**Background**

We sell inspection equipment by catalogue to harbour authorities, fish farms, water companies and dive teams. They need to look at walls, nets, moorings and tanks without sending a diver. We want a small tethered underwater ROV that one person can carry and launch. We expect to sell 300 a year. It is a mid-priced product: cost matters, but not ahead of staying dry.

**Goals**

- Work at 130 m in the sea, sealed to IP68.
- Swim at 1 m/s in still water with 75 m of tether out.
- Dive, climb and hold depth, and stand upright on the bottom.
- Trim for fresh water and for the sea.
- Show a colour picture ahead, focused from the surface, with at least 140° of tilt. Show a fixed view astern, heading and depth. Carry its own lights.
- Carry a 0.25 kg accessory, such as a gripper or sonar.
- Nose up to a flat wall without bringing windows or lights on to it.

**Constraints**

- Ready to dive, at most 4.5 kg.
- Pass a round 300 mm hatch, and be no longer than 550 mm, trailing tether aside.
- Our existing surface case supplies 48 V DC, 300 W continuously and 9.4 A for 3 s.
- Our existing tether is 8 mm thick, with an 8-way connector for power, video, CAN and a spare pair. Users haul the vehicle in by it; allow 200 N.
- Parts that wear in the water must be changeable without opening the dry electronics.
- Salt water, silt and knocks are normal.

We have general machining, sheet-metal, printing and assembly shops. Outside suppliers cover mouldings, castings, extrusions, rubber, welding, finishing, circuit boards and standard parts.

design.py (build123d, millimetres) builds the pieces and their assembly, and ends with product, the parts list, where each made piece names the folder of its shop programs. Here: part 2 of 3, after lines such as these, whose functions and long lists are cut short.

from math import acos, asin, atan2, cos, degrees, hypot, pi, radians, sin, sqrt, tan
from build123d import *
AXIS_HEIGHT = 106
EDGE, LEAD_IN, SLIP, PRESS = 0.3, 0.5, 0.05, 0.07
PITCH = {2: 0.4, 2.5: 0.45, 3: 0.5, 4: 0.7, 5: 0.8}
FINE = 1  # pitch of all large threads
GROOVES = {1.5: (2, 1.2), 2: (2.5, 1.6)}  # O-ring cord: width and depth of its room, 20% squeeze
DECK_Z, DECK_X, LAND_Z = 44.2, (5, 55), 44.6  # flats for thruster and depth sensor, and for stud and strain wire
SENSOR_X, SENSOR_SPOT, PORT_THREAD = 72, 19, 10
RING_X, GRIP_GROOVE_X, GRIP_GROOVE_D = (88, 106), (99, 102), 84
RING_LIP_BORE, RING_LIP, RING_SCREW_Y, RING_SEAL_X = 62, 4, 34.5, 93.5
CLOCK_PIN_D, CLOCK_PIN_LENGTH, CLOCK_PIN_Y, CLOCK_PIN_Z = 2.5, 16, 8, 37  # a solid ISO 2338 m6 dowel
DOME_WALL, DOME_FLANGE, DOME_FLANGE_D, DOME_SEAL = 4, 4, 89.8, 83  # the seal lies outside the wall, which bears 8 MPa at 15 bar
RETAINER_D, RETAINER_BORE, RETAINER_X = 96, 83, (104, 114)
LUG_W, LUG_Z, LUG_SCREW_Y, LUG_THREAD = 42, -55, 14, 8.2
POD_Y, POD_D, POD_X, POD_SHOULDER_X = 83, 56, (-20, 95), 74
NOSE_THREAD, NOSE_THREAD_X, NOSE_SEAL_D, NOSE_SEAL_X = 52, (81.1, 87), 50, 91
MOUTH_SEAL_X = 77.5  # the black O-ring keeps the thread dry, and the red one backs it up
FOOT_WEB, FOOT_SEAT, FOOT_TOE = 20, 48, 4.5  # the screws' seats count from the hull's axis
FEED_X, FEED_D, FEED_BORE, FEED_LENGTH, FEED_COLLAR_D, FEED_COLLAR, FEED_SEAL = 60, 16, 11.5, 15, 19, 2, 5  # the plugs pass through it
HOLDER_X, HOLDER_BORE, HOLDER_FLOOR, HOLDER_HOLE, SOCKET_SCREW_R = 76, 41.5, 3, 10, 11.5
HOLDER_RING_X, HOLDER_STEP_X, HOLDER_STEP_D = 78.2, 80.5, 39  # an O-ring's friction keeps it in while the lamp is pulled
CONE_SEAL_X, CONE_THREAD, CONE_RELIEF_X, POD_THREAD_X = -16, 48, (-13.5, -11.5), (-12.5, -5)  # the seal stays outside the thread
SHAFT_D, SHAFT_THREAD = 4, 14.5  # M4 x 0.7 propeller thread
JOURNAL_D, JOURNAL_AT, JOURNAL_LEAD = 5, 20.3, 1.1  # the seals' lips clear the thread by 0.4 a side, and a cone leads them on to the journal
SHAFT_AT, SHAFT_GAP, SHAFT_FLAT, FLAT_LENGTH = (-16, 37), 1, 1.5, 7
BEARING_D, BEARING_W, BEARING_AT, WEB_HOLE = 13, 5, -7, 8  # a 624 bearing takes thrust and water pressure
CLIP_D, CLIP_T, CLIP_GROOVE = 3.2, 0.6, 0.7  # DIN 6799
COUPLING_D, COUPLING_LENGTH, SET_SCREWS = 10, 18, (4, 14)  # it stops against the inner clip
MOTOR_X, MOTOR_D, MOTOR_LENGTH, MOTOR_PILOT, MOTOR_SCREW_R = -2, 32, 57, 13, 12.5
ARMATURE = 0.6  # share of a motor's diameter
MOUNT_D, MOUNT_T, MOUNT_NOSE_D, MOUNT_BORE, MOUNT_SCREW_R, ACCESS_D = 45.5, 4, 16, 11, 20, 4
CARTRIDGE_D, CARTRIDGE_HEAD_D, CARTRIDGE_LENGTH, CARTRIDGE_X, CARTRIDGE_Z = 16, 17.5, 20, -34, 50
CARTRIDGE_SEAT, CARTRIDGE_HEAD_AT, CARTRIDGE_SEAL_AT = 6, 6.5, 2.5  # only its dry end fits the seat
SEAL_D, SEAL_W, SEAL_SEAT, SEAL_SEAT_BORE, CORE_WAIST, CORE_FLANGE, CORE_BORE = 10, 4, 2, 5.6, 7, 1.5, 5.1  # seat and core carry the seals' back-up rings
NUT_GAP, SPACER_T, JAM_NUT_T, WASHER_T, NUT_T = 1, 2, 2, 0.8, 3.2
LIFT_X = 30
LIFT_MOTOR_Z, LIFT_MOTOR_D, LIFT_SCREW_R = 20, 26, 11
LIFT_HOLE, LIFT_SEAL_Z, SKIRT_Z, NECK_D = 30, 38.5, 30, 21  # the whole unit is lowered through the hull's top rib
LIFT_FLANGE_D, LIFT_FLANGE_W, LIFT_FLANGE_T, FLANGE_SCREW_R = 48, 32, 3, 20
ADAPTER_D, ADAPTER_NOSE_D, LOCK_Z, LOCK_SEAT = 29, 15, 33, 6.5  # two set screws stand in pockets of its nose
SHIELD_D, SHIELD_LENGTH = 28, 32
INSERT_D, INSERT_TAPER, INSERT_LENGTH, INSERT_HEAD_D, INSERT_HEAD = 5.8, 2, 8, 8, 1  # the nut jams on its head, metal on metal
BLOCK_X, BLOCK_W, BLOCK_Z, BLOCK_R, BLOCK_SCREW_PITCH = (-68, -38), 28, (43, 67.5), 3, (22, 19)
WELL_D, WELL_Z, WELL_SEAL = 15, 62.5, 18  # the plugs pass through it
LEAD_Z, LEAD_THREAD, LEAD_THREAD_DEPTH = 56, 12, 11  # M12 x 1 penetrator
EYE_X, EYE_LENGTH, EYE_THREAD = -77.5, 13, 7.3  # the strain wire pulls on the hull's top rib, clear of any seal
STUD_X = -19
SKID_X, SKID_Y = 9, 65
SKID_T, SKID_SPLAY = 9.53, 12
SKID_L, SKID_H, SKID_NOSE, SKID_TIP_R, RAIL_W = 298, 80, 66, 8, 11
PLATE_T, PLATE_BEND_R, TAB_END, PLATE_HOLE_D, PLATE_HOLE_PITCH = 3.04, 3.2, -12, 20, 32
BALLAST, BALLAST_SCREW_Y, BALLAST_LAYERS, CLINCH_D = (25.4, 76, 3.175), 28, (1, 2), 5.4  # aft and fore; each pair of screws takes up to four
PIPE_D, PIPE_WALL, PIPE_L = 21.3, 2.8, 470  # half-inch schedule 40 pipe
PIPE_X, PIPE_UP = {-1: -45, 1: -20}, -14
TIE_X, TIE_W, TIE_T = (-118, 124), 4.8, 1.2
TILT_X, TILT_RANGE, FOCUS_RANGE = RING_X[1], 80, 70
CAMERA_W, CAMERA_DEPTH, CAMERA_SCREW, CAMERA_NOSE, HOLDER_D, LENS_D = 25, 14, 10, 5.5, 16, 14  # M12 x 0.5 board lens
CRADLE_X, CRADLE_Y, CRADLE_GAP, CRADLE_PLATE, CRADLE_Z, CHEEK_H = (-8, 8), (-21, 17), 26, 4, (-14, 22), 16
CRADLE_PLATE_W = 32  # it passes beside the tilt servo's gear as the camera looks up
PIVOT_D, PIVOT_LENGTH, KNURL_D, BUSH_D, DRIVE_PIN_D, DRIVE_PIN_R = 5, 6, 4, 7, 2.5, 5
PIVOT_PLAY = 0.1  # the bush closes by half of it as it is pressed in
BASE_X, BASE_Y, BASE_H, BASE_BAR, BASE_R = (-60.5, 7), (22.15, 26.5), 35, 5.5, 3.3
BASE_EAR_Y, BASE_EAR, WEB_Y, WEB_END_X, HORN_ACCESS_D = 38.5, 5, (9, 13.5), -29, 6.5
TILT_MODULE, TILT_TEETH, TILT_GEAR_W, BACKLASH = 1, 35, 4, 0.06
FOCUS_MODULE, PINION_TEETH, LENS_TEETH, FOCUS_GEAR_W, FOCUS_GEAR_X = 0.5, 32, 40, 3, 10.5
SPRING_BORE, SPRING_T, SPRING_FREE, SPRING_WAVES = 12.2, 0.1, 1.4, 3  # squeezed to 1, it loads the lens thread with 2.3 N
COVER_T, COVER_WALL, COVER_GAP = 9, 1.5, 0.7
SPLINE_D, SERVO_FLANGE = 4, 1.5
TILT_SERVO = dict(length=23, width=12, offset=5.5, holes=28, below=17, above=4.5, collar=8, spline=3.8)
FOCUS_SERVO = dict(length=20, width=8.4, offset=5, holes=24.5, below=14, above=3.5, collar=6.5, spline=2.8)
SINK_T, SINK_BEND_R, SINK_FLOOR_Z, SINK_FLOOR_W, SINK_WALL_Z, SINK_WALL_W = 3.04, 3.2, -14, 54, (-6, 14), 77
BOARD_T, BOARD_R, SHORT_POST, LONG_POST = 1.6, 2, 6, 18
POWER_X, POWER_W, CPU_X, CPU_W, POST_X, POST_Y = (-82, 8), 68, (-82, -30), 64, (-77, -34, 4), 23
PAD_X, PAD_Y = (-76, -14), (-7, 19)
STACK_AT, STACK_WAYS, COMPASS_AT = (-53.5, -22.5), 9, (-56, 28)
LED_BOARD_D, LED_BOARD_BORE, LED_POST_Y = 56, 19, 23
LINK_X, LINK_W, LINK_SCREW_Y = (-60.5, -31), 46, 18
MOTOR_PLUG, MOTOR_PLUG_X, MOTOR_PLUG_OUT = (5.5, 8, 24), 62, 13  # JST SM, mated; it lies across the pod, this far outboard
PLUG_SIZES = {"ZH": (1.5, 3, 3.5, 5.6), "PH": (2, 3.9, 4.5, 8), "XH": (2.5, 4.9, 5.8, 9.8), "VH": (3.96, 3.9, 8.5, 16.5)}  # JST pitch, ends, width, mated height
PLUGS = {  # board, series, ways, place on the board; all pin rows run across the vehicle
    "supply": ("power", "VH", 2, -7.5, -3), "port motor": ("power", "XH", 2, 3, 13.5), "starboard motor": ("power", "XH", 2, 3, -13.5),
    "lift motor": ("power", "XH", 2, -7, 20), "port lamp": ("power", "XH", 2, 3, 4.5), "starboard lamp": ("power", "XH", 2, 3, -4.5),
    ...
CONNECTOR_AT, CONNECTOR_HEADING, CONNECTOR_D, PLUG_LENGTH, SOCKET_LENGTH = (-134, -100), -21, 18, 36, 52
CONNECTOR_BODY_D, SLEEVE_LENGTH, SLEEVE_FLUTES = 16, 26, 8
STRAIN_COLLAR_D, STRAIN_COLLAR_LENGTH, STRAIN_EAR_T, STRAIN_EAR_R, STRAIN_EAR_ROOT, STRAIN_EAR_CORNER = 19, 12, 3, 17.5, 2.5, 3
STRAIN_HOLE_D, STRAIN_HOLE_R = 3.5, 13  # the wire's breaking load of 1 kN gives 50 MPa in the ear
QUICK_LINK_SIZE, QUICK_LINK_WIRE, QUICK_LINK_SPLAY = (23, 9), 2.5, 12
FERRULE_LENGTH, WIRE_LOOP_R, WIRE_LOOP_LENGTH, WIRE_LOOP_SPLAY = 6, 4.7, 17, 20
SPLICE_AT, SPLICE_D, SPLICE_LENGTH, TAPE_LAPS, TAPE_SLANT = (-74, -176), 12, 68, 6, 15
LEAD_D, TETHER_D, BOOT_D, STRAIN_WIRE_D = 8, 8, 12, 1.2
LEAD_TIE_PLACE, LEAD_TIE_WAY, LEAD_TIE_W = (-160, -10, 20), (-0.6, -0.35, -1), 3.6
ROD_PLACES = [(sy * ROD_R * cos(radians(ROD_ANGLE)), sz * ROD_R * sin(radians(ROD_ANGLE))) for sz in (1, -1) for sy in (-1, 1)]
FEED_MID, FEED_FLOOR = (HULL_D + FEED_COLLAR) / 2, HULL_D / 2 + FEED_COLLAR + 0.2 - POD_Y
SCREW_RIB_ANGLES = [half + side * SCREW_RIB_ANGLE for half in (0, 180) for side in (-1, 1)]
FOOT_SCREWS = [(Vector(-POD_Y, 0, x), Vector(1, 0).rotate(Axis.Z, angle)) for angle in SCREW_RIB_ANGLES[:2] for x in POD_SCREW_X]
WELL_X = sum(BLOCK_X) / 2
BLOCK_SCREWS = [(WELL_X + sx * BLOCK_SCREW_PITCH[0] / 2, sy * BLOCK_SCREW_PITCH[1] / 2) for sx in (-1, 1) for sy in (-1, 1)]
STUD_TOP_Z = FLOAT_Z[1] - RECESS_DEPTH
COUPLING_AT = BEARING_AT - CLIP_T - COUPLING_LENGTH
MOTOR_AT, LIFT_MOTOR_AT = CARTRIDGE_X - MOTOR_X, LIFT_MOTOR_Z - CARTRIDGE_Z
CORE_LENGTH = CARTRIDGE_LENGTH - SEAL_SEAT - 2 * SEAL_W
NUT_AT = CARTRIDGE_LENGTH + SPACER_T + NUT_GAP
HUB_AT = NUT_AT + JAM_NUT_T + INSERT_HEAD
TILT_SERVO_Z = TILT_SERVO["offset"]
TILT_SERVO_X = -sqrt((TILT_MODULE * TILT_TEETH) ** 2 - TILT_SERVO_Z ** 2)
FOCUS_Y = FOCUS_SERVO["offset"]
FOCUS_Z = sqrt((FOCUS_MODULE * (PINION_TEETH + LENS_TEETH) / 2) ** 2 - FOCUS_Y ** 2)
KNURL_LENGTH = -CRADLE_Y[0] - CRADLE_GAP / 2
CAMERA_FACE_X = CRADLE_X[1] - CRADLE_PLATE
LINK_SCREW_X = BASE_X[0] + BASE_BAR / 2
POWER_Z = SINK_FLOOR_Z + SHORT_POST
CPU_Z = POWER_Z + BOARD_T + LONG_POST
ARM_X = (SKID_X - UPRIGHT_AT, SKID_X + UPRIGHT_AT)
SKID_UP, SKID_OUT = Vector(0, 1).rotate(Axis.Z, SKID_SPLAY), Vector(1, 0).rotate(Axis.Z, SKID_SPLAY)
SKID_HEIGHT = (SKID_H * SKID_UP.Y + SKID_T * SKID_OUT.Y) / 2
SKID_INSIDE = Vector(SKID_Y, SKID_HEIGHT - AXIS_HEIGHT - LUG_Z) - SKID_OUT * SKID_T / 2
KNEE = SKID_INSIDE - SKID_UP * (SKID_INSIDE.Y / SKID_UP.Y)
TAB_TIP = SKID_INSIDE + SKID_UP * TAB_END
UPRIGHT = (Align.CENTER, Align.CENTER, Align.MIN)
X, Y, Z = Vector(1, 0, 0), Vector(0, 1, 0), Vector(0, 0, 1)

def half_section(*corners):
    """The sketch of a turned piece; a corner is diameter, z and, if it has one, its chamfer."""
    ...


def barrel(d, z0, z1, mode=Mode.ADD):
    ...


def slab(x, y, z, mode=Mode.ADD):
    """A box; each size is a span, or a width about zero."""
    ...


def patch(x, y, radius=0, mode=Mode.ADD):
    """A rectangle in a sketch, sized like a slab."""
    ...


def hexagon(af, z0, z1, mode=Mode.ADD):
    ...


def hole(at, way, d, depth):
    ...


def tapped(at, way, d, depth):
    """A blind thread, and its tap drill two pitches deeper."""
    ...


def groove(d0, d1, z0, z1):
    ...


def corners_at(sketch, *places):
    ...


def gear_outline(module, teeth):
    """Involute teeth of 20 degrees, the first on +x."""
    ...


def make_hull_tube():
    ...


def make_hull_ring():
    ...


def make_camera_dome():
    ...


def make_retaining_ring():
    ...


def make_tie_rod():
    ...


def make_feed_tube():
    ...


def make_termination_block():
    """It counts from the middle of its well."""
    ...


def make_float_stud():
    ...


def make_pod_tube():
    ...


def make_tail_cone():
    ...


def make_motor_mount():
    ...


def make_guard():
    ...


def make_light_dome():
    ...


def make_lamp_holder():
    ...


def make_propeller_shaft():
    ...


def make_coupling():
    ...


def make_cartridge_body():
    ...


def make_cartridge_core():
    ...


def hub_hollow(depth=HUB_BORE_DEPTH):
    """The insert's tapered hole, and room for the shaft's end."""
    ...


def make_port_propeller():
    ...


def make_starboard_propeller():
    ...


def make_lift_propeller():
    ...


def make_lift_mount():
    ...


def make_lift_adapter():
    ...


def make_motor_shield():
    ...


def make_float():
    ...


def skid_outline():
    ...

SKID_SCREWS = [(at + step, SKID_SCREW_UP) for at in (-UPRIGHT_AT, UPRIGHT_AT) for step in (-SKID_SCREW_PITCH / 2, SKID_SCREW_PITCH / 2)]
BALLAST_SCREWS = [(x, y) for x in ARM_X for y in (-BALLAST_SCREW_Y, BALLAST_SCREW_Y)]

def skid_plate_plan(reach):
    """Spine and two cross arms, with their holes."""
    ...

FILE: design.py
def make_skid_plate():
    inner_knee = Vector(KNEE.X - PLATE_T * tan(radians(90 - SKID_SPLAY) / 2), -PLATE_T)
    with BuildPart() as plate:
        with BuildSketch(Plane.YZ) as section:
            Polygon((0, -PLATE_T), inner_knee, TAB_TIP - SKID_OUT * PLATE_T, TAB_TIP, KNEE, (0, 0), align=None)
            fillet(corners_at(section, KNEE), PLATE_BEND_R + PLATE_T)
            fillet(corners_at(section, inner_knee), PLATE_BEND_R)
            mirror(about=Plane.YZ)
        extrude(amount=SKID_L / 2, both=True)
        extrude(skid_plate_plan(POD_Y), SKID_H, both=True, mode=Mode.INTERSECT)
        for side in (-1, 1):
            for x, up in SKID_SCREWS:
                at = SKID_INSIDE + SKID_UP * up
                hole((SKID_X + x, side * at.X, at.Y), (0, -side * SKID_OUT.X, -SKID_OUT.Y), 4.5, 2 * PLATE_T)
    return plate.part


def make_ballast():
    with BuildPart() as weight:
        Box(*BALLAST, align=UPRIGHT)
        with GridLocations(0, 2 * BALLAST_SCREW_Y, 1, 2):
            Hole(4.5 / 2)
    return weight.part


def make_pipe():
    with BuildPart() as pipe:
        with BuildSketch(Plane.YZ):
            Circle(PIPE_D / 2)
            Circle(PIPE_D / 2 - PIPE_WALL, mode=Mode.SUBTRACT)
        extrude(amount=PIPE_L / 2, both=True)
    return pipe.part


# Camera head

def make_camera_base():
    back, front = BASE_X
    bar, ear = back + BASE_BAR, (RING_X[0] - TILT_X - BASE_EAR, RING_X[0] - TILT_X)
    with BuildPart() as base:
        with BuildSketch() as fork:
            patch(BASE_X, 2 * BASE_Y[1])
            patch(ear, 2 * BASE_EAR_Y)
            fillet(corners_at(fork, *[(x, side * BASE_Y[1]) for x in ear for side in (-1, 1)]), BASE_R)
            patch((bar, front + 10), 2 * BASE_Y[0], BASE_R, Mode.SUBTRACT)
        extrude(amount=CHEEK_H / 2, both=True)
        with BuildSketch() as bracket:
            patch((back, bar), 2 * BASE_Y[1])
            patch((back, WEB_END_X), WEB_Y)
            fillet(corners_at(bracket, *[(bar, y) for y in WEB_Y]), BASE_R)
        extrude(amount=BASE_H / 2, both=True)
        slab((TILT_SERVO_X - TILT_SERVO["width"] / 2 - 0.3, WEB_END_X), (WEB_Y[0] - 1, WEB_Y[1] + 1), TILT_SERVO["length"] + 0.4, Mode.SUBTRACT)
        hole((0, -BASE_EAR_Y, 0), Y, BUSH_D - PRESS, 2 * BASE_EAR_Y)
        hole((TILT_SERVO_X, BASE_Y[0], TILT_SERVO_Z), Y, HORN_ACCESS_D, BASE_Y[1] - BASE_Y[0])
        for side in (-1, 1):
            hole((TILT_SERVO_X, WEB_Y[0], side * TILT_SERVO["holes"] / 2), Y, 2, WEB_Y[1] - WEB_Y[0])
            hole((ear[0], side * RING_SCREW_Y, 0), X, 3.4, BASE_EAR)
            tapped((LINK_SCREW_X, side * LINK_SCREW_Y, -BASE_H / 2), Z, 2, 5.5)
    return base.part


def make_cradle():
    with BuildPart() as cradle:
        with BuildSketch(Plane.YZ.offset(CAMERA_FACE_X)):
            patch(CRADLE_PLATE_W, CRADLE_Z, 2)
            patch(FOCUS_SERVO["length"] + 0.4, (FOCUS_Z - FOCUS_SERVO["width"] / 2 - 0.2, 2 * CRADLE_Z[1]), 1.7, Mode.SUBTRACT)
            Circle(HOLDER_D / 2 + 0.1, mode=Mode.SUBTRACT)
        extrude(amount=CRADLE_PLATE)
        slab(CRADLE_X, (CRADLE_Y[0], -CRADLE_GAP / 2), CHEEK_H)
        slab(CRADLE_X, (CRADLE_GAP / 2, CRADLE_Y[1]), CHEEK_H)
        hole((0, CRADLE_Y[0], 0), Y, KNURL_D - PRESS, CRADLE_Y[1] - CRADLE_Y[0])
        hole((-DRIVE_PIN_R, 0, 0), Y, DRIVE_PIN_D - PRESS, CRADLE_Y[1])
        for side in (-1, 1):
            hole((CAMERA_FACE_X, side * FOCUS_SERVO["holes"] / 2, FOCUS_Z), X, 2, CRADLE_PLATE)
            hole((CAMERA_FACE_X, side * CAMERA_SCREW, -CAMERA_SCREW), X, 2.2, CRADLE_PLATE)
    return cradle.part


def make_pivot_pin():
    """Its knurled end passes through the bush and is pressed into the cradle up to the shoulder."""
    journal = PIVOT_D - PIVOT_PLAY
    with BuildPart() as pin:
        revolve(half_section((0, -KNURL_LENGTH), (KNURL_D, -KNURL_LENGTH, LEAD_IN), (KNURL_D, 0), (journal, 0), (journal, PIVOT_LENGTH, EDGE), (0, PIVOT_LENGTH)), Axis.Z)
    return pin.part


def make_camera_cover():
    lens_r, pinion_r = (FOCUS_MODULE * (teeth + 2) / 2 + COVER_GAP for teeth in (LENS_TEETH, PINION_TEETH))
    with BuildPart() as cover:
        with BuildSketch() as outline:
            patch(2 * (FOCUS_Y + pinion_r + COVER_WALL), (CRADLE_Z[0], FOCUS_Z + pinion_r + COVER_WALL))
            fillet(outline.vertices().group_by(Axis.Y)[-1], pinion_r + COVER_WALL)
            fillet(outline.vertices().group_by(Axis.Y)[0], 4)
        extrude(amount=COVER_T)
        with BuildSketch():
            Circle(lens_r)
            with Locations((FOCUS_Y, FOCUS_Z)):
                Circle(pinion_r)
        extrude(amount=COVER_T - COVER_WALL, mode=Mode.SUBTRACT)
        Hole(LENS_D / 2 + 0.5)
        with Locations((-CAMERA_SCREW, -CAMERA_SCREW), (CAMERA_SCREW, -CAMERA_SCREW)):
            Hole(2.2 / 2)
        hole((-FOCUS_SERVO["holes"] / 2, FOCUS_Z, 0), Z, 2.5, 1.5)  # room for a servo screw's tip
    return cover.part


def make_tilt_gear():
    with BuildPart() as gear:
        extrude(gear_outline(TILT_MODULE, TILT_TEETH), TILT_GEAR_W)
        Hole((SPLINE_D - PRESS) / 2)
        with Locations((DRIVE_PIN_R, 0)):
            Hole((DRIVE_PIN_D - PRESS) / 2)
    return gear.part


def make_focus_pinion():
    with BuildPart() as gear:
        extrude(gear_outline(FOCUS_MODULE, PINION_TEETH), FOCUS_GEAR_W)
        Hole((SPLINE_D - PRESS) / 2)
    return gear.part


def make_lens_gear():
    with BuildPart() as gear:
        extrude(gear_outline(FOCUS_MODULE, LENS_TEETH), FOCUS_GEAR_W)
        Hole((LENS_D - PRESS) / 2)
    return gear.part


# Electronics

POSTS = [(x, y) for x in POST_X for y in (-POST_Y, POST_Y)]
SINK_WALL_HOLES = [(side * y, z, d) for y, z, d in ((RING_SCREW_Y, 0, 3.4), (LED_POST_Y, 0, 3), (CAMERA_SCREW, CAMERA_SCREW, 2.2)) for side in (-1, 1)]


def make_heat_sink():
    wall, under = RING_X[0], SINK_FLOOR_Z - SINK_T
    with BuildPart() as sink:
        with BuildSketch(Plane.XZ) as section:
            patch((-wall, POWER_X[1]), (under, SINK_FLOOR_Z))
            patch((-wall, SINK_T - wall), (under, SINK_WALL_Z[1]))
            fillet(corners_at(section, (-wall, under)), SINK_BEND_R + SINK_T)
            fillet(corners_at(section, (SINK_T - wall, SINK_FLOOR_Z)), SINK_BEND_R)
        extrude(amount=SINK_FLOOR_W / 2, both=True)
        with BuildSketch(Plane.YZ.offset(-wall)):
            patch(SINK_WALL_W, SINK_WALL_Z, 3)
        extrude(amount=SINK_T)
        for x, y in POSTS:
            hole((x, y, under), Z, 3, SINK_T)
        for y, z, d in SINK_WALL_HOLES:
            hole((-wall, y, z), X, d, SINK_T)
    return sink.part


def bare_board(span, width, holes, d):
    with BuildPart() as board:
        with BuildSketch():
            patch(span, width, BOARD_R)
        extrude(amount=BOARD_T)
        with Locations(*holes):
            Hole(d / 2)
    return board.part


def make_power_board():
    with BuildPart() as board:
        add(bare_board(POWER_X, POWER_W, POSTS, 3.2))
        with Locations(PLUGS["supply"][3:]), GridLocations(0, PLUG_SIZES["VH"][0], 1, 2):
            Hole(1.7 / 2)
    return board.part


def make_processor_board():
    return bare_board(CPU_X, CPU_W, POSTS[:4], 3.2)


def make_interface_board():
    return bare_board(LINK_X, LINK_W, [(LINK_SCREW_X, side * LINK_SCREW_Y) for side in (-1, 1)], 2.2)


def make_led_board():
    with BuildPart() as board:
        barrel(LED_BOARD_D, 0, BOARD_T)
        Hole(LED_BOARD_BORE / 2)
        with GridLocations(2 * LED_POST_Y, 0, 2, 1):
            Hole(3.2 / 2)
    return board.part


# Bought parts

def make_cap_screw(d, length):
    head, key = {2: (3.8, 1.5), 2.5: (4.5, 2), 3: (5.5, 2.5), 4: (7, 3)}[d]
    with BuildPart() as screw:
        revolve(half_section((0, -length), (d, -length, 0.12 * d), (d, 0), (head, 0), (head, d, 0.1 * d), (0, d)), Axis.Z)
        hexagon(key, 0.45 * d, d, Mode.SUBTRACT)
    return screw.part


def make_button_screw(d, length, head=None):
    head, high, key = head or 1.9 * d, 0.55 * d, {2: 1.3, 3: 2, 4: 2.5, 5: 3}[d]
    with BuildPart() as screw:
        with BuildSketch(Plane.XZ):
            with BuildLine():
                Polyline((0.39 * d, high), (0, high), (0, -length), (0.38 * d, -length), (d / 2, 0.12 * d - length), (d / 2, 0), (head / 2, 0), (head / 2, 0.15 * high))
                RadiusArc((0.39 * d, high), (head / 2, 0.15 * high), 0.6 * head)
            make_face()
        revolve(axis=Axis.Z)
        hexagon(key, 0.4 * high, high, Mode.SUBTRACT)
    return screw.part


def make_countersunk_screw(d, length):
    with BuildPart() as screw:
        revolve(half_section((0, -length), (d, -length, 0.1 * d), (d, -0.62 * d), (2.24 * d, 0), (0, 0)), Axis.Z)
        hexagon({2: 1.3, 3: 2}[d], -0.44 * d, 0, Mode.SUBTRACT)
    return screw.part


def make_set_screw(length):
    with BuildPart() as screw:
        revolve(half_section((0, -length), (3, -length, 0.36), (3, 0), (0, 0)), Axis.Z)
        hexagon(1.5, -1.2, 0, Mode.SUBTRACT)
    return screw.part


def make_nut(kind="plain", thick=NUT_T):
    with BuildPart() as nut:
        revolve(half_section((0, 0), (8.2, 0, 0.5), (8.2, thick, 0.5), (0, thick)), Axis.Z)
        hexagon(7, 0, thick, Mode.INTERSECT)
        if kind != "plain":
            barrel(6.6, NUT_T, 8 if kind == "dome" else 5)
            fillet(nut.edges().sort_by(Axis.Z)[-1], 3.1 if kind == "dome" else 0.6)
        barrel(4, 0, 4.8 if kind == "dome" else 5, Mode.SUBTRACT)
    return nut.part


def make_ring(bore, d, thick):
    with BuildPart() as ring:
        barrel(d, 0, thick)
        Hole(bore / 2)
    return ring.part


def make_flanged_ring(bore, d, length, flange_d, flange):
    with BuildPart() as ring:
        barrel(d, -length, 0)
        barrel(flange_d, 0, flange)
        Hole(bore / 2)
    return ring.part


def make_insert():
    with BuildPart() as insert:
        add(hub_hollow(INSERT_LENGTH))
        barrel(INSERT_HEAD_D, -INSERT_HEAD, 0)
        Hole(SHAFT_D / 2)
    return insert.part


def make_bearing_outer():
    with BuildPart() as ring:
        revolve(half_section((7.4, 0), (BEARING_D, 0, EDGE), (BEARING_D, BEARING_W, EDGE), (7.4, BEARING_W), (7.4, BEARING_W - 0.5), (7, BEARING_W - 0.5), (7, 0.5), (7.4, 0.5)), Axis.Z)
    return ring.part


def make_e_clip():
    with BuildPart() as clip:
        barrel(7, 0, CLIP_T)
        Hole(CLIP_D / 2)
        slab((0, 4), 2.7, 2, Mode.SUBTRACT)
    return clip.part


def make_pin(d, length):
    with BuildPart() as pin:
        barrel(d, 0, length)
        chamfer(pin.edges().filter_by(GeomType.CIRCLE), 0.1 * d)
    return pin.part


def make_o_ring(bore, cord):
    with BuildPart() as ring:
        Torus((bore + cord) / 2, cord / 2)
    return ring.part


def make_lip_seal():
    """A short lip on a thick heel, whose back-up ring closes to 0.05 round the shaft."""
    with BuildPart() as seal:
        revolve(half_section((JOURNAL_D + 0.1, 0), (SEAL_D + 0.1, 0, EDGE), (SEAL_D + 0.1, SEAL_W), (8.6, SEAL_W), (8.6, 2.2), (7.2, 2.2), (7.2, 3.5), (5.8, 3.5),
                             (JOURNAL_D - 0.2, 3), (JOURNAL_D - 0.2, 2.7), (JOURNAL_D + 0.1, 2.2)), Axis.Z)
    return seal.part


def make_wave_washer():
    def wave(d):
        angles = [2 * pi * k / (8 * SPRING_WAVES) for k in range(8 * SPRING_WAVES)]
        return Edge.make_spline([Vector(d / 2 * cos(a), d / 2 * sin(a), (SPRING_FREE - SPRING_T) / 2 * sin(SPRING_WAVES * a) - SPRING_T / 2) for a in angles],
                                periodic=True, parameters=[*angles, 2 * pi])

    with BuildPart() as washer:
        add(Solid.extrude(Face.make_surface_from_curves(wave(SPRING_BORE), wave(HOLDER_D)), Z * SPRING_T))
    return washer.part


def make_post(length):
    with BuildPart() as post:
        hexagon(5, 0, length)
        barrel(3, -5, 0)
        barrel(3, length - 4, length, Mode.SUBTRACT)
    return post.part


def make_motor_case(d, screw_r, screw):
    """A motor with its face on z = 0; its two leads leave the end cap."""
    with BuildPart() as case:
        revolve(half_section((SHAFT_D + 0.06, -MOTOR_LENGTH - 2), (10, -MOTOR_LENGTH - 2), (10, -MOTOR_LENGTH), (d, -MOTOR_LENGTH, 1), (d, 0, EDGE),
                             (MOTOR_PILOT - SLIP, 0), (MOTOR_PILOT - SLIP, 2.5, EDGE), (SHAFT_D + 0.06, 2.5)), Axis.Z)
        barrel(ARMATURE * d + 1, 6 - MOTOR_LENGTH, -6, Mode.SUBTRACT)
        for side in (-1, 1):
            hole((0, side * screw_r, 0), -Z, screw, 5)
    return case.part


def make_motor_rotor(d, motor):
    reach = SHAFT_AT[0] - SHAFT_GAP - motor
    with BuildPart() as rotor:
        revolve(half_section((0, -MOTOR_LENGTH - 1), (SHAFT_D, -MOTOR_LENGTH - 1), (SHAFT_D, reach, EDGE), (0, reach)), Axis.Z)
        barrel(ARMATURE * d, 6.05 - MOTOR_LENGTH, -6.05)
        slab((SHAFT_FLAT, SHAFT_D), SHAFT_D, (reach - FLAT_LENGTH, reach), Mode.SUBTRACT)
    return rotor.part


def make_servo_case(length, width, offset, holes, below, above, collar, spline):
    with BuildPart() as case:
        with BuildSketch(Plane((-offset, 0, -below))):
            RectangleRounded(length, width, 1.6)
        extrude(amount=below + above)
        with BuildSketch(Plane((-offset, 0, -SERVO_FLANGE))):
            RectangleRounded(holes + 4.5, width - 0.4, 1)
            with GridLocations(holes, 0, 2, 1):
                Circle(1.1, mode=Mode.SUBTRACT)
        extrude(amount=SERVO_FLANGE)
        barrel(width - 1.5, above, collar - 0.5)
        barrel(5.06, 0, collar, Mode.SUBTRACT)
        barrel(6.2, -SLIP, 2 + SLIP, Mode.SUBTRACT)
    return case.part


def make_servo_output(collar, spline, **_):
    with BuildPart() as output:
        barrel(5, 0, collar)
        barrel(6, 0, 2)
        barrel(SPLINE_D, collar, collar + spline)  # serrated
        barrel(2, collar + spline - 5, collar + spline, Mode.SUBTRACT)
    return output.part


def make_camera(fixed_lens=False):
    """A cased board camera with its face on z = 0; the rear one has its lens built in."""
    with BuildPart() as camera:
        with BuildSketch():
            RectangleRounded(CAMERA_W, CAMERA_W, 1.5)
        extrude(amount=-CAMERA_DEPTH)
        barrel(HOLDER_D, 0, CAMERA_NOSE)
        if fixed_lens:
            barrel(LENS_D, CAMERA_NOSE, 16)
            barrel(10, 15, 16, Mode.SUBTRACT)
        else:
            barrel(12, -4, CAMERA_NOSE, Mode.SUBTRACT)
        with GridLocations(2 * CAMERA_SCREW, 2 * CAMERA_SCREW, 2, 2):
            Hole(1)
    return camera.part


def make_lens():
    with BuildPart() as lens:
        revolve(half_section((0, -8), (12, -8, EDGE), (12, 0), (LENS_D, 0), (LENS_D, 14, LEAD_IN), (11.5, 14), (8, 12.5), (0, 13.3)), Axis.Z)
    return lens.part


def make_lamp():
    with BuildPart() as lamp:
        with BuildSketch(Plane.XZ):
            with BuildLine():
                Polyline((16.5, 28), (17.5, 28), (17.5, 30), (0, 30), (0, 9), (6, 9))
                RadiusArc((16.5, 28), (6, 9), 28)
            make_face()
        revolve(axis=Axis.Z)
        slab(6, 10, (0, 10))
        with GridLocations(0, 4, 1, 2):  # GU4 pins
            barrel(1, -6, 0)
    return lamp.part


def make_lamp_socket():
    with BuildPart() as socket:
        with BuildSketch():
            SlotCenterToCenter(2 * SOCKET_SCREW_R, 6)
        extrude(amount=1.5)
        barrel(17, 0, 8)
        with GridLocations(2 * SOCKET_SCREW_R, 0, 2, 1):
            Hole(1.1)
        with GridLocations(0, 4, 1, 2):
            barrel(1, 1.5, 8, Mode.SUBTRACT)
    return socket.part


def make_bulkhead_fitting(thread, reach, af, hex_t, nose_d, tip_d, length, cavity=0):
    """A fitting that screws into a wall, with a face seal's groove under its hexagon."""
    width, depth = GROOVES[1.5]
    with BuildPart() as fitting:
        hexagon(af, 0, hex_t)
        revolve(half_section((0, -reach), (thread, -reach, LEAD_IN), (thread, hex_t), (nose_d, hex_t), (tip_d, length, LEAD_IN), (0, length)), Axis.Z)
        groove(thread + 0.5, thread + 0.5 + 2 * width, 0, depth)
        if cavity:
            barrel(cavity, length - 4, length, Mode.SUBTRACT)
    return fitting.part


def make_plug(series, ways):
    """A board header with its keyed plug in it."""
    pitch, ends, width, high = PLUG_SIZES[series]
    length = pitch * (ways - 1) + ends
    with BuildPart() as plug:
        slab(width, length, (0, 0.7 * high))
        slab(width - 1.2, length - 1, (0, high))
        slab((0, width / 2), 1.2, (0, high))
    return plug.part


def make_motor_plug():
    """A keyed wire-to-wire plug in its socket, with the latch on +x."""
    thick, width, length = MOTOR_PLUG
    with BuildPart() as plug:
        slab(thick, width, (-length / 2, length / 6))
        slab(thick - 1.5, width - 2, length)
        slab((0, thick / 2 + 1.5), 3, (-length / 8, length / 3))
    return plug.part


def make_gap_pad():
    with BuildPart() as pad:
        slab(PAD_X, PAD_Y, (0, SHORT_POST))
    return pad.part


def make_stacking_header():
    with BuildPart() as header:
        slab(2.54 * STACK_WAYS, 5, (0, 2.5))
        slab(2.54 * STACK_WAYS, 5, (LONG_POST - 8.5, LONG_POST))
        with GridLocations(2.54, 2.54, STACK_WAYS, 2):
            slab(0.64, 0.64, (0, LONG_POST))
    return header.part


def make_compass():
    with BuildPart() as module:
        slab(10.2, 2.5, (0, 3))
        slab(15, (-12, 2), (3, 4.6))
        slab(6.5, (-9.5, -3), (4.6, 6))
    return module.part


def make_desiccant():
    with BuildPart() as pack:
        slab(42, 30, (-9, 0))
        fillet(pack.edges(), 3)
    return pack.part


def make_wire_eye():
    with BuildPart() as eye:
        barrel(9, 0, 1)
        slab((-EYE_LENGTH, -3), 3, (0, 1))
        slab((-EYE_LENGTH, -6), 3, (0, 3))
        Hole(4.3 / 2)
    return eye.part


def make_lead_plug():
    with BuildPart() as plug:
        revolve(half_section((0, 0), (LEAD_D + 3, 0), (CONNECTOR_BODY_D, 5), (CONNECTOR_BODY_D, PLUG_LENGTH), (14, PLUG_LENGTH), (14, PLUG_LENGTH + 10, 1), (0, PLUG_LENGTH + 10)), Axis.Z)
    return plug.part


def make_tether_socket():
    with BuildPart() as socket:
        revolve(half_section((14, 0), (CONNECTOR_D, 0, LEAD_IN), (CONNECTOR_D, SLEEVE_LENGTH), (CONNECTOR_BODY_D, SLEEVE_LENGTH), (CONNECTOR_BODY_D, SOCKET_LENGTH - 8),
                             (BOOT_D + 1, SOCKET_LENGTH), (0, SOCKET_LENGTH), (0, 11), (14, 11)), Axis.Z)
        with PolarLocations(CONNECTOR_D / 2 + 1.4, SLEEVE_FLUTES):
            barrel(4, 0, SLEEVE_LENGTH - 8, Mode.SUBTRACT)
    return socket.part


def make_quick_link():
    with BuildPart() as link:
        with BuildSketch(mode=Mode.PRIVATE) as way:
            SlotOverall(*QUICK_LINK_SIZE)
        with BuildSketch(Plane((0, -QUICK_LINK_SIZE[1] / 2, 0), z_dir=X)):
            Circle(QUICK_LINK_WIRE / 2)
        sweep(path=way.sketch.wire())
    return link.part


def make_ferrule():
    """Swaged round both legs of the strain wire's loop."""
    with BuildPart() as ferrule:
        with BuildSketch():
            SlotCenterToCenter(STRAIN_WIRE_D, 3 * STRAIN_WIRE_D)
            SlotCenterToCenter(STRAIN_WIRE_D, STRAIN_WIRE_D, mode=Mode.SUBTRACT)
        extrude(amount=-FERRULE_LENGTH)
    return ferrule.part


def make_splice():
    with BuildPart() as splice:
        barrel(SPLICE_D, 0, SPLICE_LENGTH)
        chamfer(splice.edges().sort_by(Axis.Z)[-1], 1.5)
        lap = make_ring(SPLICE_D - 0.6, 2 * SPLICE_D, 0.8)
        with Locations(*[Pos(0, 0, SPLICE_LENGTH * (k + 1) / (TAPE_LAPS + 1)) * Rot(TAPE_SLANT, 0, 0) for k in range(TAPE_LAPS)]):
            add(lap, mode=Mode.SUBTRACT)  # the edges of its tape, as rings
    return splice.part


def make_cable_tie(x):
    """A strap round the pipe and the skid's lower rail at x, in the skid's frame."""
    rail = (skid_outline() & Pos(x - SKID_X, -SKID_H / 2) * Rectangle(TIE_W, SKID_H)).bounding_box()
    centre, r = Vector(PIPE_UP, (SKID_T + PIPE_D) / 2), PIPE_D / 2
    low, high = Vector(rail.min.Y, -SKID_T / 2), Vector(rail.max.Y, -SKID_T / 2)

    def tangent(corner, side):
        return centre + (corner - centre).normalized().rotate(Axis.Z, side * degrees(acos(r / (corner - centre).length))) * r

    corners = [low, high, tangent(high, 1), centre]
    corners += [tangent(low, -1)] if tangent(low, -1).X < low.X else [tangent(low + Vector(0, SKID_T), -1), low + Vector(0, SKID_T)]
    with BuildSketch() as bundle:
        Polygon(*corners, align=None)
        with Locations(centre):
            Circle(r)
    with BuildPart() as tie:
        with BuildSketch(Plane.YZ):
            add(bundle.sketch)
            offset(amount=TIE_T)
            add(bundle.sketch, mode=Mode.SUBTRACT)
        extrude(amount=TIE_W / 2, both=True)
        with Locations(Pos(0, centre.X, centre.Y) * Rot(28, 0, 0)):  # head and trimmed tail
            slab(TIE_W + 3, 7, (r + 0.3, r + 5.5))
            slab(TIE_W, TIE_T, (r + 1, r + (18 if x < 0 else 7)))
    return tie.part


def make_lead_tie():
    """A strap round the lead and, toward +x, the strain wire."""
    with BuildPart() as tie:
        with BuildSketch(Plane((STRAIN_WIRE_D / 2, 0, -LEAD_TIE_W / 2))):
            SlotCenterToCenter(STRAIN_WIRE_D, LEAD_D + 2 * TIE_T)
            SlotCenterToCenter(STRAIN_WIRE_D, LEAD_D, mode=Mode.SUBTRACT)
        extrude(amount=LEAD_TIE_W)
        slab((-LEAD_D / 2 - 4, -LEAD_D / 2 - 0.3), 5, LEAD_TIE_W + 2)
    return tie.part


# Frames

def frame(at, z_dir, x_dir=None):
    """A place given from the middle of the hull."""
    return Plane(Vector(at) + Z * AXIS_HEIGHT, x_dir=x_dir, z_dir=z_dir).location


def along(z):
    return Pos(0, 0, z)


SIDES = (-1, 1)  # starboard, port
FLIP = Rot(180, 0, 0)
HULL = frame((0, 0, 0), Z, X)
ENDS = FORE, AFT = frame((0, 0, 0), X, Y), frame((0, 0, 0), -X, -Y)
PODS = [frame((0, side * POD_Y, 0), X, Y * side) for side in SIDES]
LIFT = frame((LIFT_X, 0, 0), Z, X)
HEAD = frame((TILT_X, 0, 0), Z, X)
LENS_AXIS = frame((TILT_X, 0, 0), X, Y)
CARTRIDGES = [frame((CARTRIDGE_X, side * POD_Y, 0), -X, -Y) for side in SIDES] + [LIFT * along(CARTRIDGE_Z)]
TRAINS = [pod * along(CARTRIDGE_X) * FLIP for pod in PODS] + [LIFT * along(CARTRIDGE_Z)]
FEEDS = [frame((FEED_X, side * FEED_MID, 0), Y) for side in SIDES]
MOTOR_PLUGS = [frame((MOTOR_PLUG_X, side * (POD_Y + MOTOR_PLUG_OUT), 0), Z, X) for side in SIDES]

SKIDS = [Plane((SKID_X, side * SKID_Y, SKID_HEIGHT), x_dir=X * -side, z_dir=(0, side * SKID_OUT.X, SKID_OUT.Y)).location for side in SIDES]
PLATE = frame((0, 0, LUG_Z), Z, X)
TILT_DRIVE = frame((TILT_X + TILT_SERVO_X, WEB_Y[0], TILT_SERVO_Z), Y, Z)
TILT_WHEEL = frame((TILT_X, CRADLE_Y[1], 0), Y, -X)
FOCUS_DRIVE = LENS_AXIS * Pos(FOCUS_Y, FOCUS_Z, CAMERA_FACE_X)
TILT_MESH = 90 + 2 * degrees(asin(TILT_SERVO_Z / (TILT_MODULE * TILT_TEETH))) + 180 / TILT_TEETH
FOCUS_MESH = degrees(atan2(FOCUS_Z, FOCUS_Y))
SENSOR, ACCESSORY, PENETRATOR = frame((SENSOR_X, 0, DECK_Z), Z, X), frame((WELL_X, 0, BLOCK_Z[1]), Z, X), frame((BLOCK_X[0], 0, LEAD_Z), -X, Y)
EYE = frame((EYE_X, 0, LAND_Z), Z, X)
LEAD_TIE = frame(LEAD_TIE_PLACE, LEAD_TIE_WAY, Vector(LEAD_TIE_WAY).cross(Y))
LED_RING = AFT * along(RING_X[0] + LONG_POST)
LINK = HEAD * along(-BASE_H / 2) * FLIP
CONNECTOR = Plane((*CONNECTOR_AT, STRAIN_COLLAR_D / 2), x_dir=Y.rotate(Axis.Z, CONNECTOR_HEADING), z_dir=X.rotate(Axis.Z, CONNECTOR_HEADING)).location
STRAIN_COLLAR = CONNECTOR * along(PLUG_LENGTH + SLEEVE_LENGTH)
LINK_LINE = STRAIN_COLLAR * Pos(STRAIN_HOLE_R, 0, STRAIN_COLLAR_LENGTH / 2) * Rot(0, -QUICK_LINK_SPLAY, 0) * along(-0.1)
QUICK_LINK = LINK_LINE * Plane((0, 0, -QUICK_LINK_SIZE[0] / 2), x_dir=Z, z_dir=X).location
FERRULE = LINK_LINE * along(-QUICK_LINK_SIZE[0]) * Rot(0, -WIRE_LOOP_SPLAY, 0) * along((QUICK_LINK_WIRE + STRAIN_WIRE_D) / 2 - WIRE_LOOP_LENGTH)
SPLICE = Plane((*SPLICE_AT, SPLICE_D / 2), z_dir=-X).location


def under_ballast(x, y, layers):
    """Nylon washers hold the brass clear of the skid plate."""
    return PLATE * Pos(x, y, -PLATE_T - WASHER_T - BALLAST[2] * layers)


STACKS = [under_ballast(x, y, BALLAST_LAYERS[ARM_X.index(x)]) for x, y in BALLAST_SCREWS]


def plug_place(name):
    board, _, _, x, y = PLUGS[name]
    if board == "led":
        return LED_RING * Pos(x, y, 0) * FLIP
    return {"power": HULL * along(POWER_Z), "cpu": HULL * along(CPU_Z), "link": LINK}[board] * Pos(x, y, BOARD_T)


def plug_names(series, ways):
    return [name for name, plug in PLUGS.items() if plug[1:3] == (series, ways)]


def placed(piece, places):
    return [place * piece for place in places]


# Entries of the product

POLES = (-1, "red plastic"), (1, "black plastic")  # plus is pin 1
HARNESS_CORES = ("red", "black", "yellow", "brown", "orange", "green")
SERVO_CORES = (1, "brown plastic"), (0, "red plastic"), (-1, "orange plastic")


def copies(name, *numbers):
    return [f"{name}-{n}" for n in numbers or (1,)]


def every(name, count):
    return copies(name, *range(1, count + 1))


def plug_copy(name):
    series, ways = PLUGS[name][1:3]
    return f"Plug {series}{ways}-{plug_names(series, ways).index(name) + 1}"


def plugs_on(board):
    return [plug_copy(name) for name, plug in PLUGS.items() if plug[0] == board]


def thread(male, d, start, end, pitch=None):
    start, end = (list(p) if isinstance(p, tuple) else [0, 0, p] for p in (start, end))
    return {"male": male, "d": d, "pitch": pitch or PITCH.get(d, FINE), "from": start, "to": end}


def made(material, finish, *names, **more):
    return {name: {"folder": name.lower().replace(" ", "_"), "material": material, "finish": finish, **more} for name in names}


def bought(what, finish="stainless steel", **more):
    return {"bought": what, "finish": finish, **more}


def fastener(what):
    return bought(what, material="stainless steel 316")


def o_ring(size):
    return bought(f"ORING {size}", "black rubber", material="rubber NBR")


def put(names, way=None, travel=30, **more):
    step = {"put": [names] if isinstance(names, str) else names, **more}
    return step if way is None else {**step, "from": list(way), "travel": travel}


def group(name, *steps):
    return {"group": name, "steps": list(steps)}


def via(at, way, body="frame"):
    return [body, list(Vector(at) + Z * AXIS_HEIGHT), list(Vector(way).normalized())]


def on(place, at, way):
    """A cable's point in a piece's own frame."""
    point = (place * Pos(at)).position
    return ["frame", list(point), list((place * Pos(Vector(at) + way)).position - point)]


def into(name, pin=0):
    return on(plug_place(name), (0, pin, PLUG_SIZES[PLUGS[name][1]][3]), -Z)


def cable(d, finish, *through):
    return {"d": d, "finish": finish, "through": list(through)}


def laid(*places, beside=(0, 0), across=X):
    """A wire's points along a loom, this far beside its middle; the first and the last place only give a direction."""
    points, run = [Vector(p) for p in places], []
    for before, here, after in zip(points, points[1:], points[2:]):
        way = ((here - before).normalized() + (after - here).normalized()).normalized()
        across = (across - way * across.dot(way)).normalized()
        run.append(via(here + across * beside[0] + way.cross(across) * beside[1], way))
    return run


def bight(start, end, out):
    """The half circle in which a service loop turns back; it bulges toward out."""
    middle, half = (Vector(start) + end) / 2, (Vector(start) - end) / 2
    return [tuple(middle + half * cos(k * pi / 4) + out * half.length * sin(k * pi / 4)) for k in range(5)]


def tilt_slack(y):
    """The loop under the camera base that pays out 30 mm as the camera looks down."""
    return [via((x, y, z), way) for x, z, way in ((84, -14, -Z), (85, -30, -Z), (78, -38.5, -X), (63, -38.5, -X), (60, -35.5, Z), (63, -32.5, X))]


def wire_loop():
    """The strain wire's end: through the ferrule, round the quick link and back."""
    legs = ((STRAIN_WIRE_D / 2, -FERRULE_LENGTH), (STRAIN_WIRE_D / 2, 0), (WIRE_LOOP_R, WIRE_LOOP_LENGTH - WIRE_LOOP_R))
    return [*[on(FERRULE, (x, 0, z), Z) for x, z in legs], on(FERRULE, (0, 0, WIRE_LOOP_LENGTH), -X), *[on(FERRULE, (-x, 0, z), -Z) for x, z in legs[::-1]]]


def pod_wires(side, name):
    """The motor's leads to its plug; from that and from the lamp, four wires through the feed tube and a loop under the heat sink to the power board.
    Their slack in the pod lets the lamp holder come 50 mm, and the motor's plug 20 mm, out of the nose."""
    def in_pod(*places):
        return [(x, side * (POD_Y + out), z) for x, out, z in places]

    loom = [(FEED_X, y, 0) for y in (POD_Y, 55, FEED_MID, 39.5)]
    loom += [(58, 34.3, 0), (52.5, 32, -1), (45, 30, -9), (38, 26, -21), (26, 23, -30), (4, 23, -31), *bight((-16, 23, -31), (-16, 13, -22), -X), (0, 15, -22),
             (11, 21, -20), (16, 27, -11), (21, 32, 0), (31, 29, 7), (33, 24, 18), (24, 21, 25), (12, 16, 23), (5, 10, 15)]
    loom, wires, plug, cap = [(x, side * y, z) for x, y, z in loom], [], MOTOR_PLUGS[side > 0], MOTOR_X + MOTOR_LENGTH
    lead = in_pod((56, 0, 12), (60, -1, 7), (60.5, -7, -2), (61, -11, -11), (62, -7, -20), (62, 2, -23), (62, 10, -20), (62, 13, -12))
    slack = {"motor": in_pod((62, 13, 12), (62, 10, 20), (61, 1, 23.5), (60, -11, 20), (60, -18, 12), (60, -21, 4), (60, -28, -1)),
             "lamp": in_pod((73, 0, -1), (70, 1, -7), (69, 8, -13), (69, 17, -8), (69, 18, 5), (69, 9, 14), (68, -2, 12), (66, -11, 4), (62, -19, 0), (60, -28, 0))}
    for pole, finish in POLES:
        wires.append(cable(1.4, finish, via((cap, side * POD_Y + 0.75 * pole, MOTOR_SCREW_R), X), *laid(*lead, beside=(0, -0.75 * pole)),
                           on(plug, (0, -1.25 * pole, -MOTOR_PLUG[2] / 2), Z)))
        starts = {"motor": [on(plug, (0, -1.25 * pole, MOTOR_PLUG[2] / 2), Z)],
                  "lamp": [via((x, side * POD_Y + 1.25 * pole, 0), -X) for x in (HOLDER_X + HOLDER_FLOOR, HOLDER_X + 1)]}
        for load, lane in (("motor", -0.75), ("lamp", 0.75)):
            runs = [point for way in (slack[load], loom) for point in laid(*way, beside=(lane, -0.75 * pole))]
            wires.append(cable(1.4, finish, *starts[load], *runs, into(f"{name} {load}", 1.25 * pole)))
    return wires


def cartridge_steps(n):
    """Built upright on a fitting sleeve, a polished 5 x 0.4 tube that shuts the bore at both lips and stays in during storage.
    At fitting it slips over the shaft's thread, and the cartridge slides off it on to the journal."""
    way = Z if n == 3 else -X
    return group(f"cartridge {n}", put(f"Cartridge body-{n}"), put(f"Lip seal-{2 * n - 1}", way), put(f"Cartridge core-{n}", way),
                 put(f"Cartridge oil-{n}", in_place="poured"),  # by needle down one notch, until it covers the core
                 put(f"Lip seal-{2 * n}", way), put(f"Cartridge O-ring-{n}", -way, 10))


def propeller_steps(n, name):
    way = Z if n == 3 else -X
    return [cartridge_steps(n), group(f"propeller {n}", put(f"{name} propeller-1"), put(f"Propeller insert-{n}", -way)),
            *[put(copy, way, 50) for copy in (f"@cartridge {n}", f"Shaft washer-{n}", f"Propeller nut-{n}", f"@propeller {n}")]]


def motor_steps(n, mount, motor, screws, wet, flat):
    """A drive train, built on the bench; wet is the way to its propeller, and flat the way that the shafts' flats look."""
    inner, outer = 2 * n - 1, 2 * n
    return [
        group(f"shaft {n}", put(f"Propeller shaft-{n}"), put(f"E-clip-{outer}", -flat, 10), put([f"Bearing inner ring-{n}", f"Bearing outer ring-{n}"], -wet),
              put(f"E-clip-{inner}", -flat, 10), put(f"Coupling-{n}", -wet), put(f"Set screw-{outer}", flat)),
        group(f"motor {n}", put(mount), put(motor, -wet), put(screws, wet, 40), put(f"@shaft {n}", wet), put(f"Set screw-{inner}", flat)),
    ]


def pod_steps(n, side):
    out, pair = Y * side, (2 * n - 1, 2 * n)
    rows = [every("Pod screw", 12)[3 * row - 3:3 * row] for row in pair]
    return [
        *motor_steps(n, f"Motor mount-{n}", [f"Thruster motor-{n}", f"Thruster rotor-{n}"], copies("Motor screw", *pair), -X, out),
        group(f"drive {n}", put(f"Tail cone-{n}"), put(f"Cone O-ring-{n}", X, 15), put(f"@motor {n}", X, 80), put(copies("Mount screw", *pair), X, 70)),
        group(f"lamp {n}", put(f"Lamp holder-{n}"), put(f"Holder O-ring-{n}", -X, 10), put(f"Lamp socket-{n}", X), put(copies("Socket screw", *pair), X)),
        group(f"feed {n}", put(f"Feed tube-{n}"), *[put(f"Feed O-ring-{ring}", Y * end, 10) for ring, end in zip(pair, SIDES)]),
        group(f"pod {n}", put(f"Pod tube-{n}"), put(f"@feed {n}", -out),
              put(f"@drive {n}", path=[[POD_THREAD_X[0] - POD_THREAD_X[1], 0, 0], [-90, 0, 0]], lead=FINE, at=list(PODS[n - 1].position)),  # its unplugged leads turn with it
              put(f"Motor plug-{n}", X, 50),  # mated in front of the nose and tucked in; it is parted there before the cone is unscrewed
              put(f"@lamp {n}", X), put(f"Lamp-{n}", X), put(f"Collar O-ring-{n}", X, 45), put(f"Light O-ring-{n}", X, 30), put(f"Light dome-{n}", X, 60)),
        put(f"@pod {n}", out), *[put(row, out.rotate(Axis.X, angle), 60) for row, angle in zip(rows, SCREW_RIB_ANGLES)],
    ]


if __name__ == "__main__":
    assembly = Compound(children=[
        FORE * make_hull_tube(),  # Hull tube-1
        *placed(make_hull_ring(), ENDS),  # Hull ring
        *placed(make_o_ring(82, 2), [end * along(RING_SEAL_X) for end in ENDS]),  # Hull O-ring
        *placed(make_pin(CLOCK_PIN_D, CLOCK_PIN_LENGTH), [end * Pos(CLOCK_PIN_Y, CLOCK_PIN_Z, RING_X[0] + RING_LIP - CLOCK_PIN_LENGTH) for end in ENDS]),  # Clocking pin
        *placed(make_o_ring(DOME_SEAL, 2), [end * along(RING_X[1] - GROOVES[2][1] / 2) for end in ENDS]),  # Dome O-ring
        *placed(make_camera_dome(), [end * along(RING_X[1]) for end in ENDS]),  # Camera dome
        *placed(make_retaining_ring(), ENDS),  # Retaining ring
        *placed(make_tie_rod(), [FORE * Pos(y, z, 0) for y, z in ROD_PLACES]),  # Tie rod
        *placed(make_ring(4.3, 9, WASHER_T), [end * Pos(y, z, RETAINER_X[1]) for end in ENDS for y, z in ROD_PLACES]),  # Rod washer
        *placed(make_nut(), [AFT * Pos(y, z, RETAINER_X[1] + WASHER_T) for y, z in ROD_PLACES]),  # Rod nut
        *placed(make_nut("dome"), [end * Pos(y, z, RETAINER_X[1] + WASHER_T + lift) for end, lift in zip(ENDS, (0, NUT_T)) for y, z in ROD_PLACES]),  # Acorn nut
        SENSOR * make_bulkhead_fitting(PORT_THREAD, 10, 16, 5, 12, 12, 9, cavity=5),  # Depth sensor-1
        HULL * Pos(WELL_X, 0, 0) * make_termination_block(),  # Termination block-1
        HULL * Pos(WELL_X, 0, BLOCK_Z[0] + GROOVES[1.5][1] / 2) * make_o_ring(WELL_SEAL, 1.5),  # Block O-ring-1
        *placed(make_ring(3.2, 7, 0.5), [HULL * Pos(x, y, BLOCK_Z[1]) for x, y in BLOCK_SCREWS]),  # Block washer
        *placed(make_cap_screw(3, 30), [HULL * Pos(x, y, BLOCK_Z[1] + 0.5) for x, y in BLOCK_SCREWS]),  # Block screw
        HULL * Pos(STUD_X, 0, 0) * make_float_stud(),  # Float stud-1
        ACCESSORY * make_bulkhead_fitting(PORT_THREAD, 6, 17, 3, 14, 13, 12),  # Accessory port-1
        *placed(make_o_ring(11, 1.5), [port * along(GROOVES[1.5][1] / 2) for port in (ACCESSORY, SENSOR)]),  # Port O-ring
        PENETRATOR * make_bulkhead_fitting(LEAD_THREAD, 8, 19, 5, 15, 11, 22),  # Lead penetrator-1
        PENETRATOR * along(GROOVES[1.5][1] / 2) * make_o_ring(13, 1.5),  # Penetrator O-ring-1
        EYE * make_wire_eye(),  # Strain wire eye-1
        EYE * along(1) * make_ring(4.3, 9, WASHER_T),  # Eye washer-1
        EYE * along(1 + WASHER_T) * make_button_screw(4, 8),  # Eye screw-1
        HULL * make_float(),  # Float-1
        HULL * Pos(STUD_X, 0, STUD_TOP_Z) * make_ring(5.3, 15, 1.2),  # Float washer-1
        HULL * Pos(STUD_X, 0, STUD_TOP_Z + 1.2) * make_button_screw(5, 10),  # Float screw-1

        *placed(make_pod_tube(), PODS),  # Pod tube
        *placed(make_cap_screw(3, 8), [pod * Plane(at + out * FOOT_SEAT, z_dir=out).location for pod in PODS for at, out in FOOT_SCREWS]),  # Pod screw
        *placed(make_feed_tube(), FEEDS),  # Feed tube
        *placed(make_o_ring(13.5, 1.5), [feed * along(z) for feed in FEEDS for z in (-FEED_SEAL, FEED_SEAL)]),  # Feed O-ring
        *placed(make_tail_cone(), PODS),  # Tail cone
        *placed(make_o_ring(45.5, 2), [pod * along(CONE_SEAL_X) for pod in PODS]),  # Cone O-ring
        *placed(make_motor_mount(), TRAINS[:2]),  # Motor mount
        *placed(make_cap_screw(2.5, 8), [pod * Pos(side * MOUNT_SCREW_R, 0, MOTOR_X) for pod in PODS for side in SIDES]),  # Mount screw
        *placed(make_motor_case(MOTOR_D, MOTOR_SCREW_R, 3), [train * along(MOTOR_AT) for train in TRAINS[:2]]),  # Thruster motor
        *placed(make_motor_rotor(MOTOR_D, MOTOR_AT), [train * along(MOTOR_AT) for train in TRAINS[:2]]),  # Thruster rotor
        *placed(make_countersunk_screw(3, 8), [train * Pos(0, side * MOTOR_SCREW_R, MOTOR_AT + MOUNT_T) for train in TRAINS[:2] for side in SIDES]),  # Motor screw
        *placed(make_motor_plug(), MOTOR_PLUGS),  # Motor plug
        *placed(make_coupling(), [train * along(COUPLING_AT) for train in TRAINS]),  # Coupling
        *placed(make_set_screw(3), [train * Pos(SHAFT_FLAT + 3, 0, COUPLING_AT + at) * Rot(0, 90, 0) for train in TRAINS for at in SET_SCREWS]),  # Set screw
        *placed(make_propeller_shaft(), [train * along(SHAFT_AT[0]) for train in TRAINS]),  # Propeller shaft
        *placed(make_bearing_outer(), [train * along(BEARING_AT) for train in TRAINS]),  # Bearing outer ring
        *placed(make_ring(SHAFT_D, 6.9, BEARING_W), [train * along(BEARING_AT) for train in TRAINS]),  # Bearing inner ring
        *placed(make_e_clip(), [train * along(at) for train in TRAINS for at in (BEARING_AT - CLIP_T, BEARING_AT + BEARING_W)]),  # E-clip
        *placed(make_cartridge_body(), CARTRIDGES),  # Cartridge body
        *placed(make_cartridge_core(), [place * along(SEAL_SEAT + SEAL_W) for place in CARTRIDGES]),  # Cartridge core
        *placed(make_ring(CORE_WAIST, SEAL_D, CORE_LENGTH - 2 * CORE_FLANGE), [place * along(SEAL_SEAT + SEAL_W + CORE_FLANGE) for place in CARTRIDGES]),  # Cartridge oil
        *placed(make_lip_seal(), [place * along(z) for place in CARTRIDGES for z in (SEAL_SEAT, CARTRIDGE_LENGTH - SEAL_W)]),  # Lip seal
        *placed(make_o_ring(13.5, 1.5), [place * along(CARTRIDGE_SEAL_AT) for place in CARTRIDGES]),  # Cartridge O-ring
        *placed(make_ring(5.3, 12, SPACER_T), [place * along(CARTRIDGE_LENGTH) for place in CARTRIDGES]),  # Shaft washer
        *placed(make_nut(thick=JAM_NUT_T), [place * along(NUT_AT) for place in CARTRIDGES]),  # Propeller nut
        *placed(make_insert(), [place * along(HUB_AT) for place in CARTRIDGES]),  # Propeller insert
        CARTRIDGES[0] * along(HUB_AT) * make_starboard_propeller(),  # Starboard propeller-1
        CARTRIDGES[1] * along(HUB_AT) * make_port_propeller(),  # Port propeller-1
        CARTRIDGES[2] * along(HUB_AT) * make_lift_propeller(),  # Lift propeller-1
        *placed(make_guard(), [pod * Rot(0, 0, side * 75) for pod, side in zip(PODS, SIDES)]),  # Guard
        *placed(make_lamp_holder(), PODS),  # Lamp holder
        *placed(make_o_ring(41, 1.5), [pod * along(HOLDER_RING_X) for pod in PODS]),  # Holder O-ring
        *placed(make_lamp_socket(), [pod * along(HOLDER_X + HOLDER_FLOOR) for pod in PODS]),  # Lamp socket
        *placed(make_cap_screw(2, 4), [pod * Pos(side * SOCKET_SCREW_R, 0, HOLDER_X + HOLDER_FLOOR + 1.5) for pod in PODS for side in SIDES]),  # Socket screw
        *placed(make_lamp(), [pod * along(HOLDER_X + HOLDER_FLOOR + 8) for pod in PODS]),  # Lamp
        *placed(make_o_ring(50, 1.5), [pod * along(MOUTH_SEAL_X) for pod in PODS]),  # Collar O-ring
        *placed(make_o_ring(47.5, 1.5), [pod * along(NOSE_SEAL_X) for pod in PODS]),  # Light O-ring
        *placed(make_light_dome(), PODS),  # Light dome

        LIFT * make_lift_mount(),  # Lift mount-1
        LIFT * along(LIFT_SEAL_Z) * make_o_ring(26.5, 2),  # Neck O-ring-1
        *placed(make_cap_screw(3, 8), [LIFT * Pos(side * FLANGE_SCREW_R, 0, DECK_Z + LIFT_FLANGE_T) for side in SIDES]),  # Flange screw
        TRAINS[2] * make_lift_adapter(),  # Lift adapter-1
        *placed(make_set_screw(8), [frame((LIFT_X, side * (LOCK_SEAT + 8), LOCK_Z), Y * side) for side in SIDES]),  # Adapter screw
        TRAINS[2] * along(LIFT_MOTOR_AT) * make_motor_case(LIFT_MOTOR_D, LIFT_SCREW_R, 2),  # Lift motor-1
        TRAINS[2] * along(LIFT_MOTOR_AT) * make_motor_rotor(LIFT_MOTOR_D, LIFT_MOTOR_AT),  # Lift rotor-1
        *placed(make_countersunk_screw(2, 8), [TRAINS[2] * Pos(0, side * LIFT_SCREW_R, LIFT_MOTOR_AT + MOUNT_T) for side in SIDES]),  # Lift motor screw
        LIFT * along(LIFT_MOTOR_Z - (MOTOR_LENGTH + SHIELD_LENGTH) / 2) * make_motor_shield(),  # Motor shield-1

        HEAD * make_camera_base(),  # Camera base-1
        *placed(make_cap_screw(3, 10), [FORE * Pos(side * RING_SCREW_Y, 0, RING_X[0] - BASE_EAR) * FLIP for side in SIDES]),  # Base screw
        *placed(make_flanged_ring(PIVOT_D, BUSH_D, 4, 11, 1), [frame((TILT_X, side * BASE_Y[0], 0), Y * -side) for side in SIDES]),  # Pivot bush
        HEAD * make_cradle(),  # Cradle-1
        *placed(make_pivot_pin(), [frame((TILT_X, -side * CRADLE_Y[0], 0), Y * side) for side in SIDES]),  # Pivot pin
        *placed(make_tilt_gear(), [TILT_WHEEL, TILT_DRIVE * along(TILT_SERVO["collar"]) * Rot(0, 0, TILT_MESH)]),  # Tilt gear
        TILT_WHEEL * Pos(DRIVE_PIN_R, 0, -4.2) * make_pin(DRIVE_PIN_D, 8),  # Drive pin-1
        TILT_DRIVE * make_servo_case(**TILT_SERVO),  # Tilt servo-1
        TILT_DRIVE * make_servo_output(**TILT_SERVO),  # Tilt servo spline-1
        FOCUS_DRIVE * make_servo_case(**FOCUS_SERVO),  # Focus servo-1
        FOCUS_DRIVE * make_servo_output(**FOCUS_SERVO),  # Focus servo spline-1
        *placed(make_cap_screw(2, 6), [drive * Pos(side * servo["holes"] / 2 - servo["offset"], 0, -SERVO_FLANGE) * FLIP
                                       for drive, servo in ((TILT_DRIVE, TILT_SERVO), (FOCUS_DRIVE, FOCUS_SERVO)) for side in SIDES]),  # Servo screw
        *placed(make_button_screw(2, 4, head=5.8), [TILT_DRIVE * along(TILT_SERVO["collar"] + TILT_GEAR_W), FOCUS_DRIVE * along(FOCUS_SERVO["collar"] + FOCUS_GEAR_W)]),  # Horn screw
        FOCUS_DRIVE * along(FOCUS_SERVO["collar"]) * Rot(0, 0, FOCUS_MESH + 180 / PINION_TEETH) * make_focus_pinion(),  # Focus pinion-1
        LENS_AXIS * along(CAMERA_FACE_X) * make_camera(),  # Front camera-1
        LENS_AXIS * along((CAMERA_FACE_X + CAMERA_NOSE + FOCUS_GEAR_X) / 2) * make_wave_washer(),  # Lens spring-1
        LENS_AXIS * along(FOCUS_GEAR_X) * make_lens(),  # Lens-1
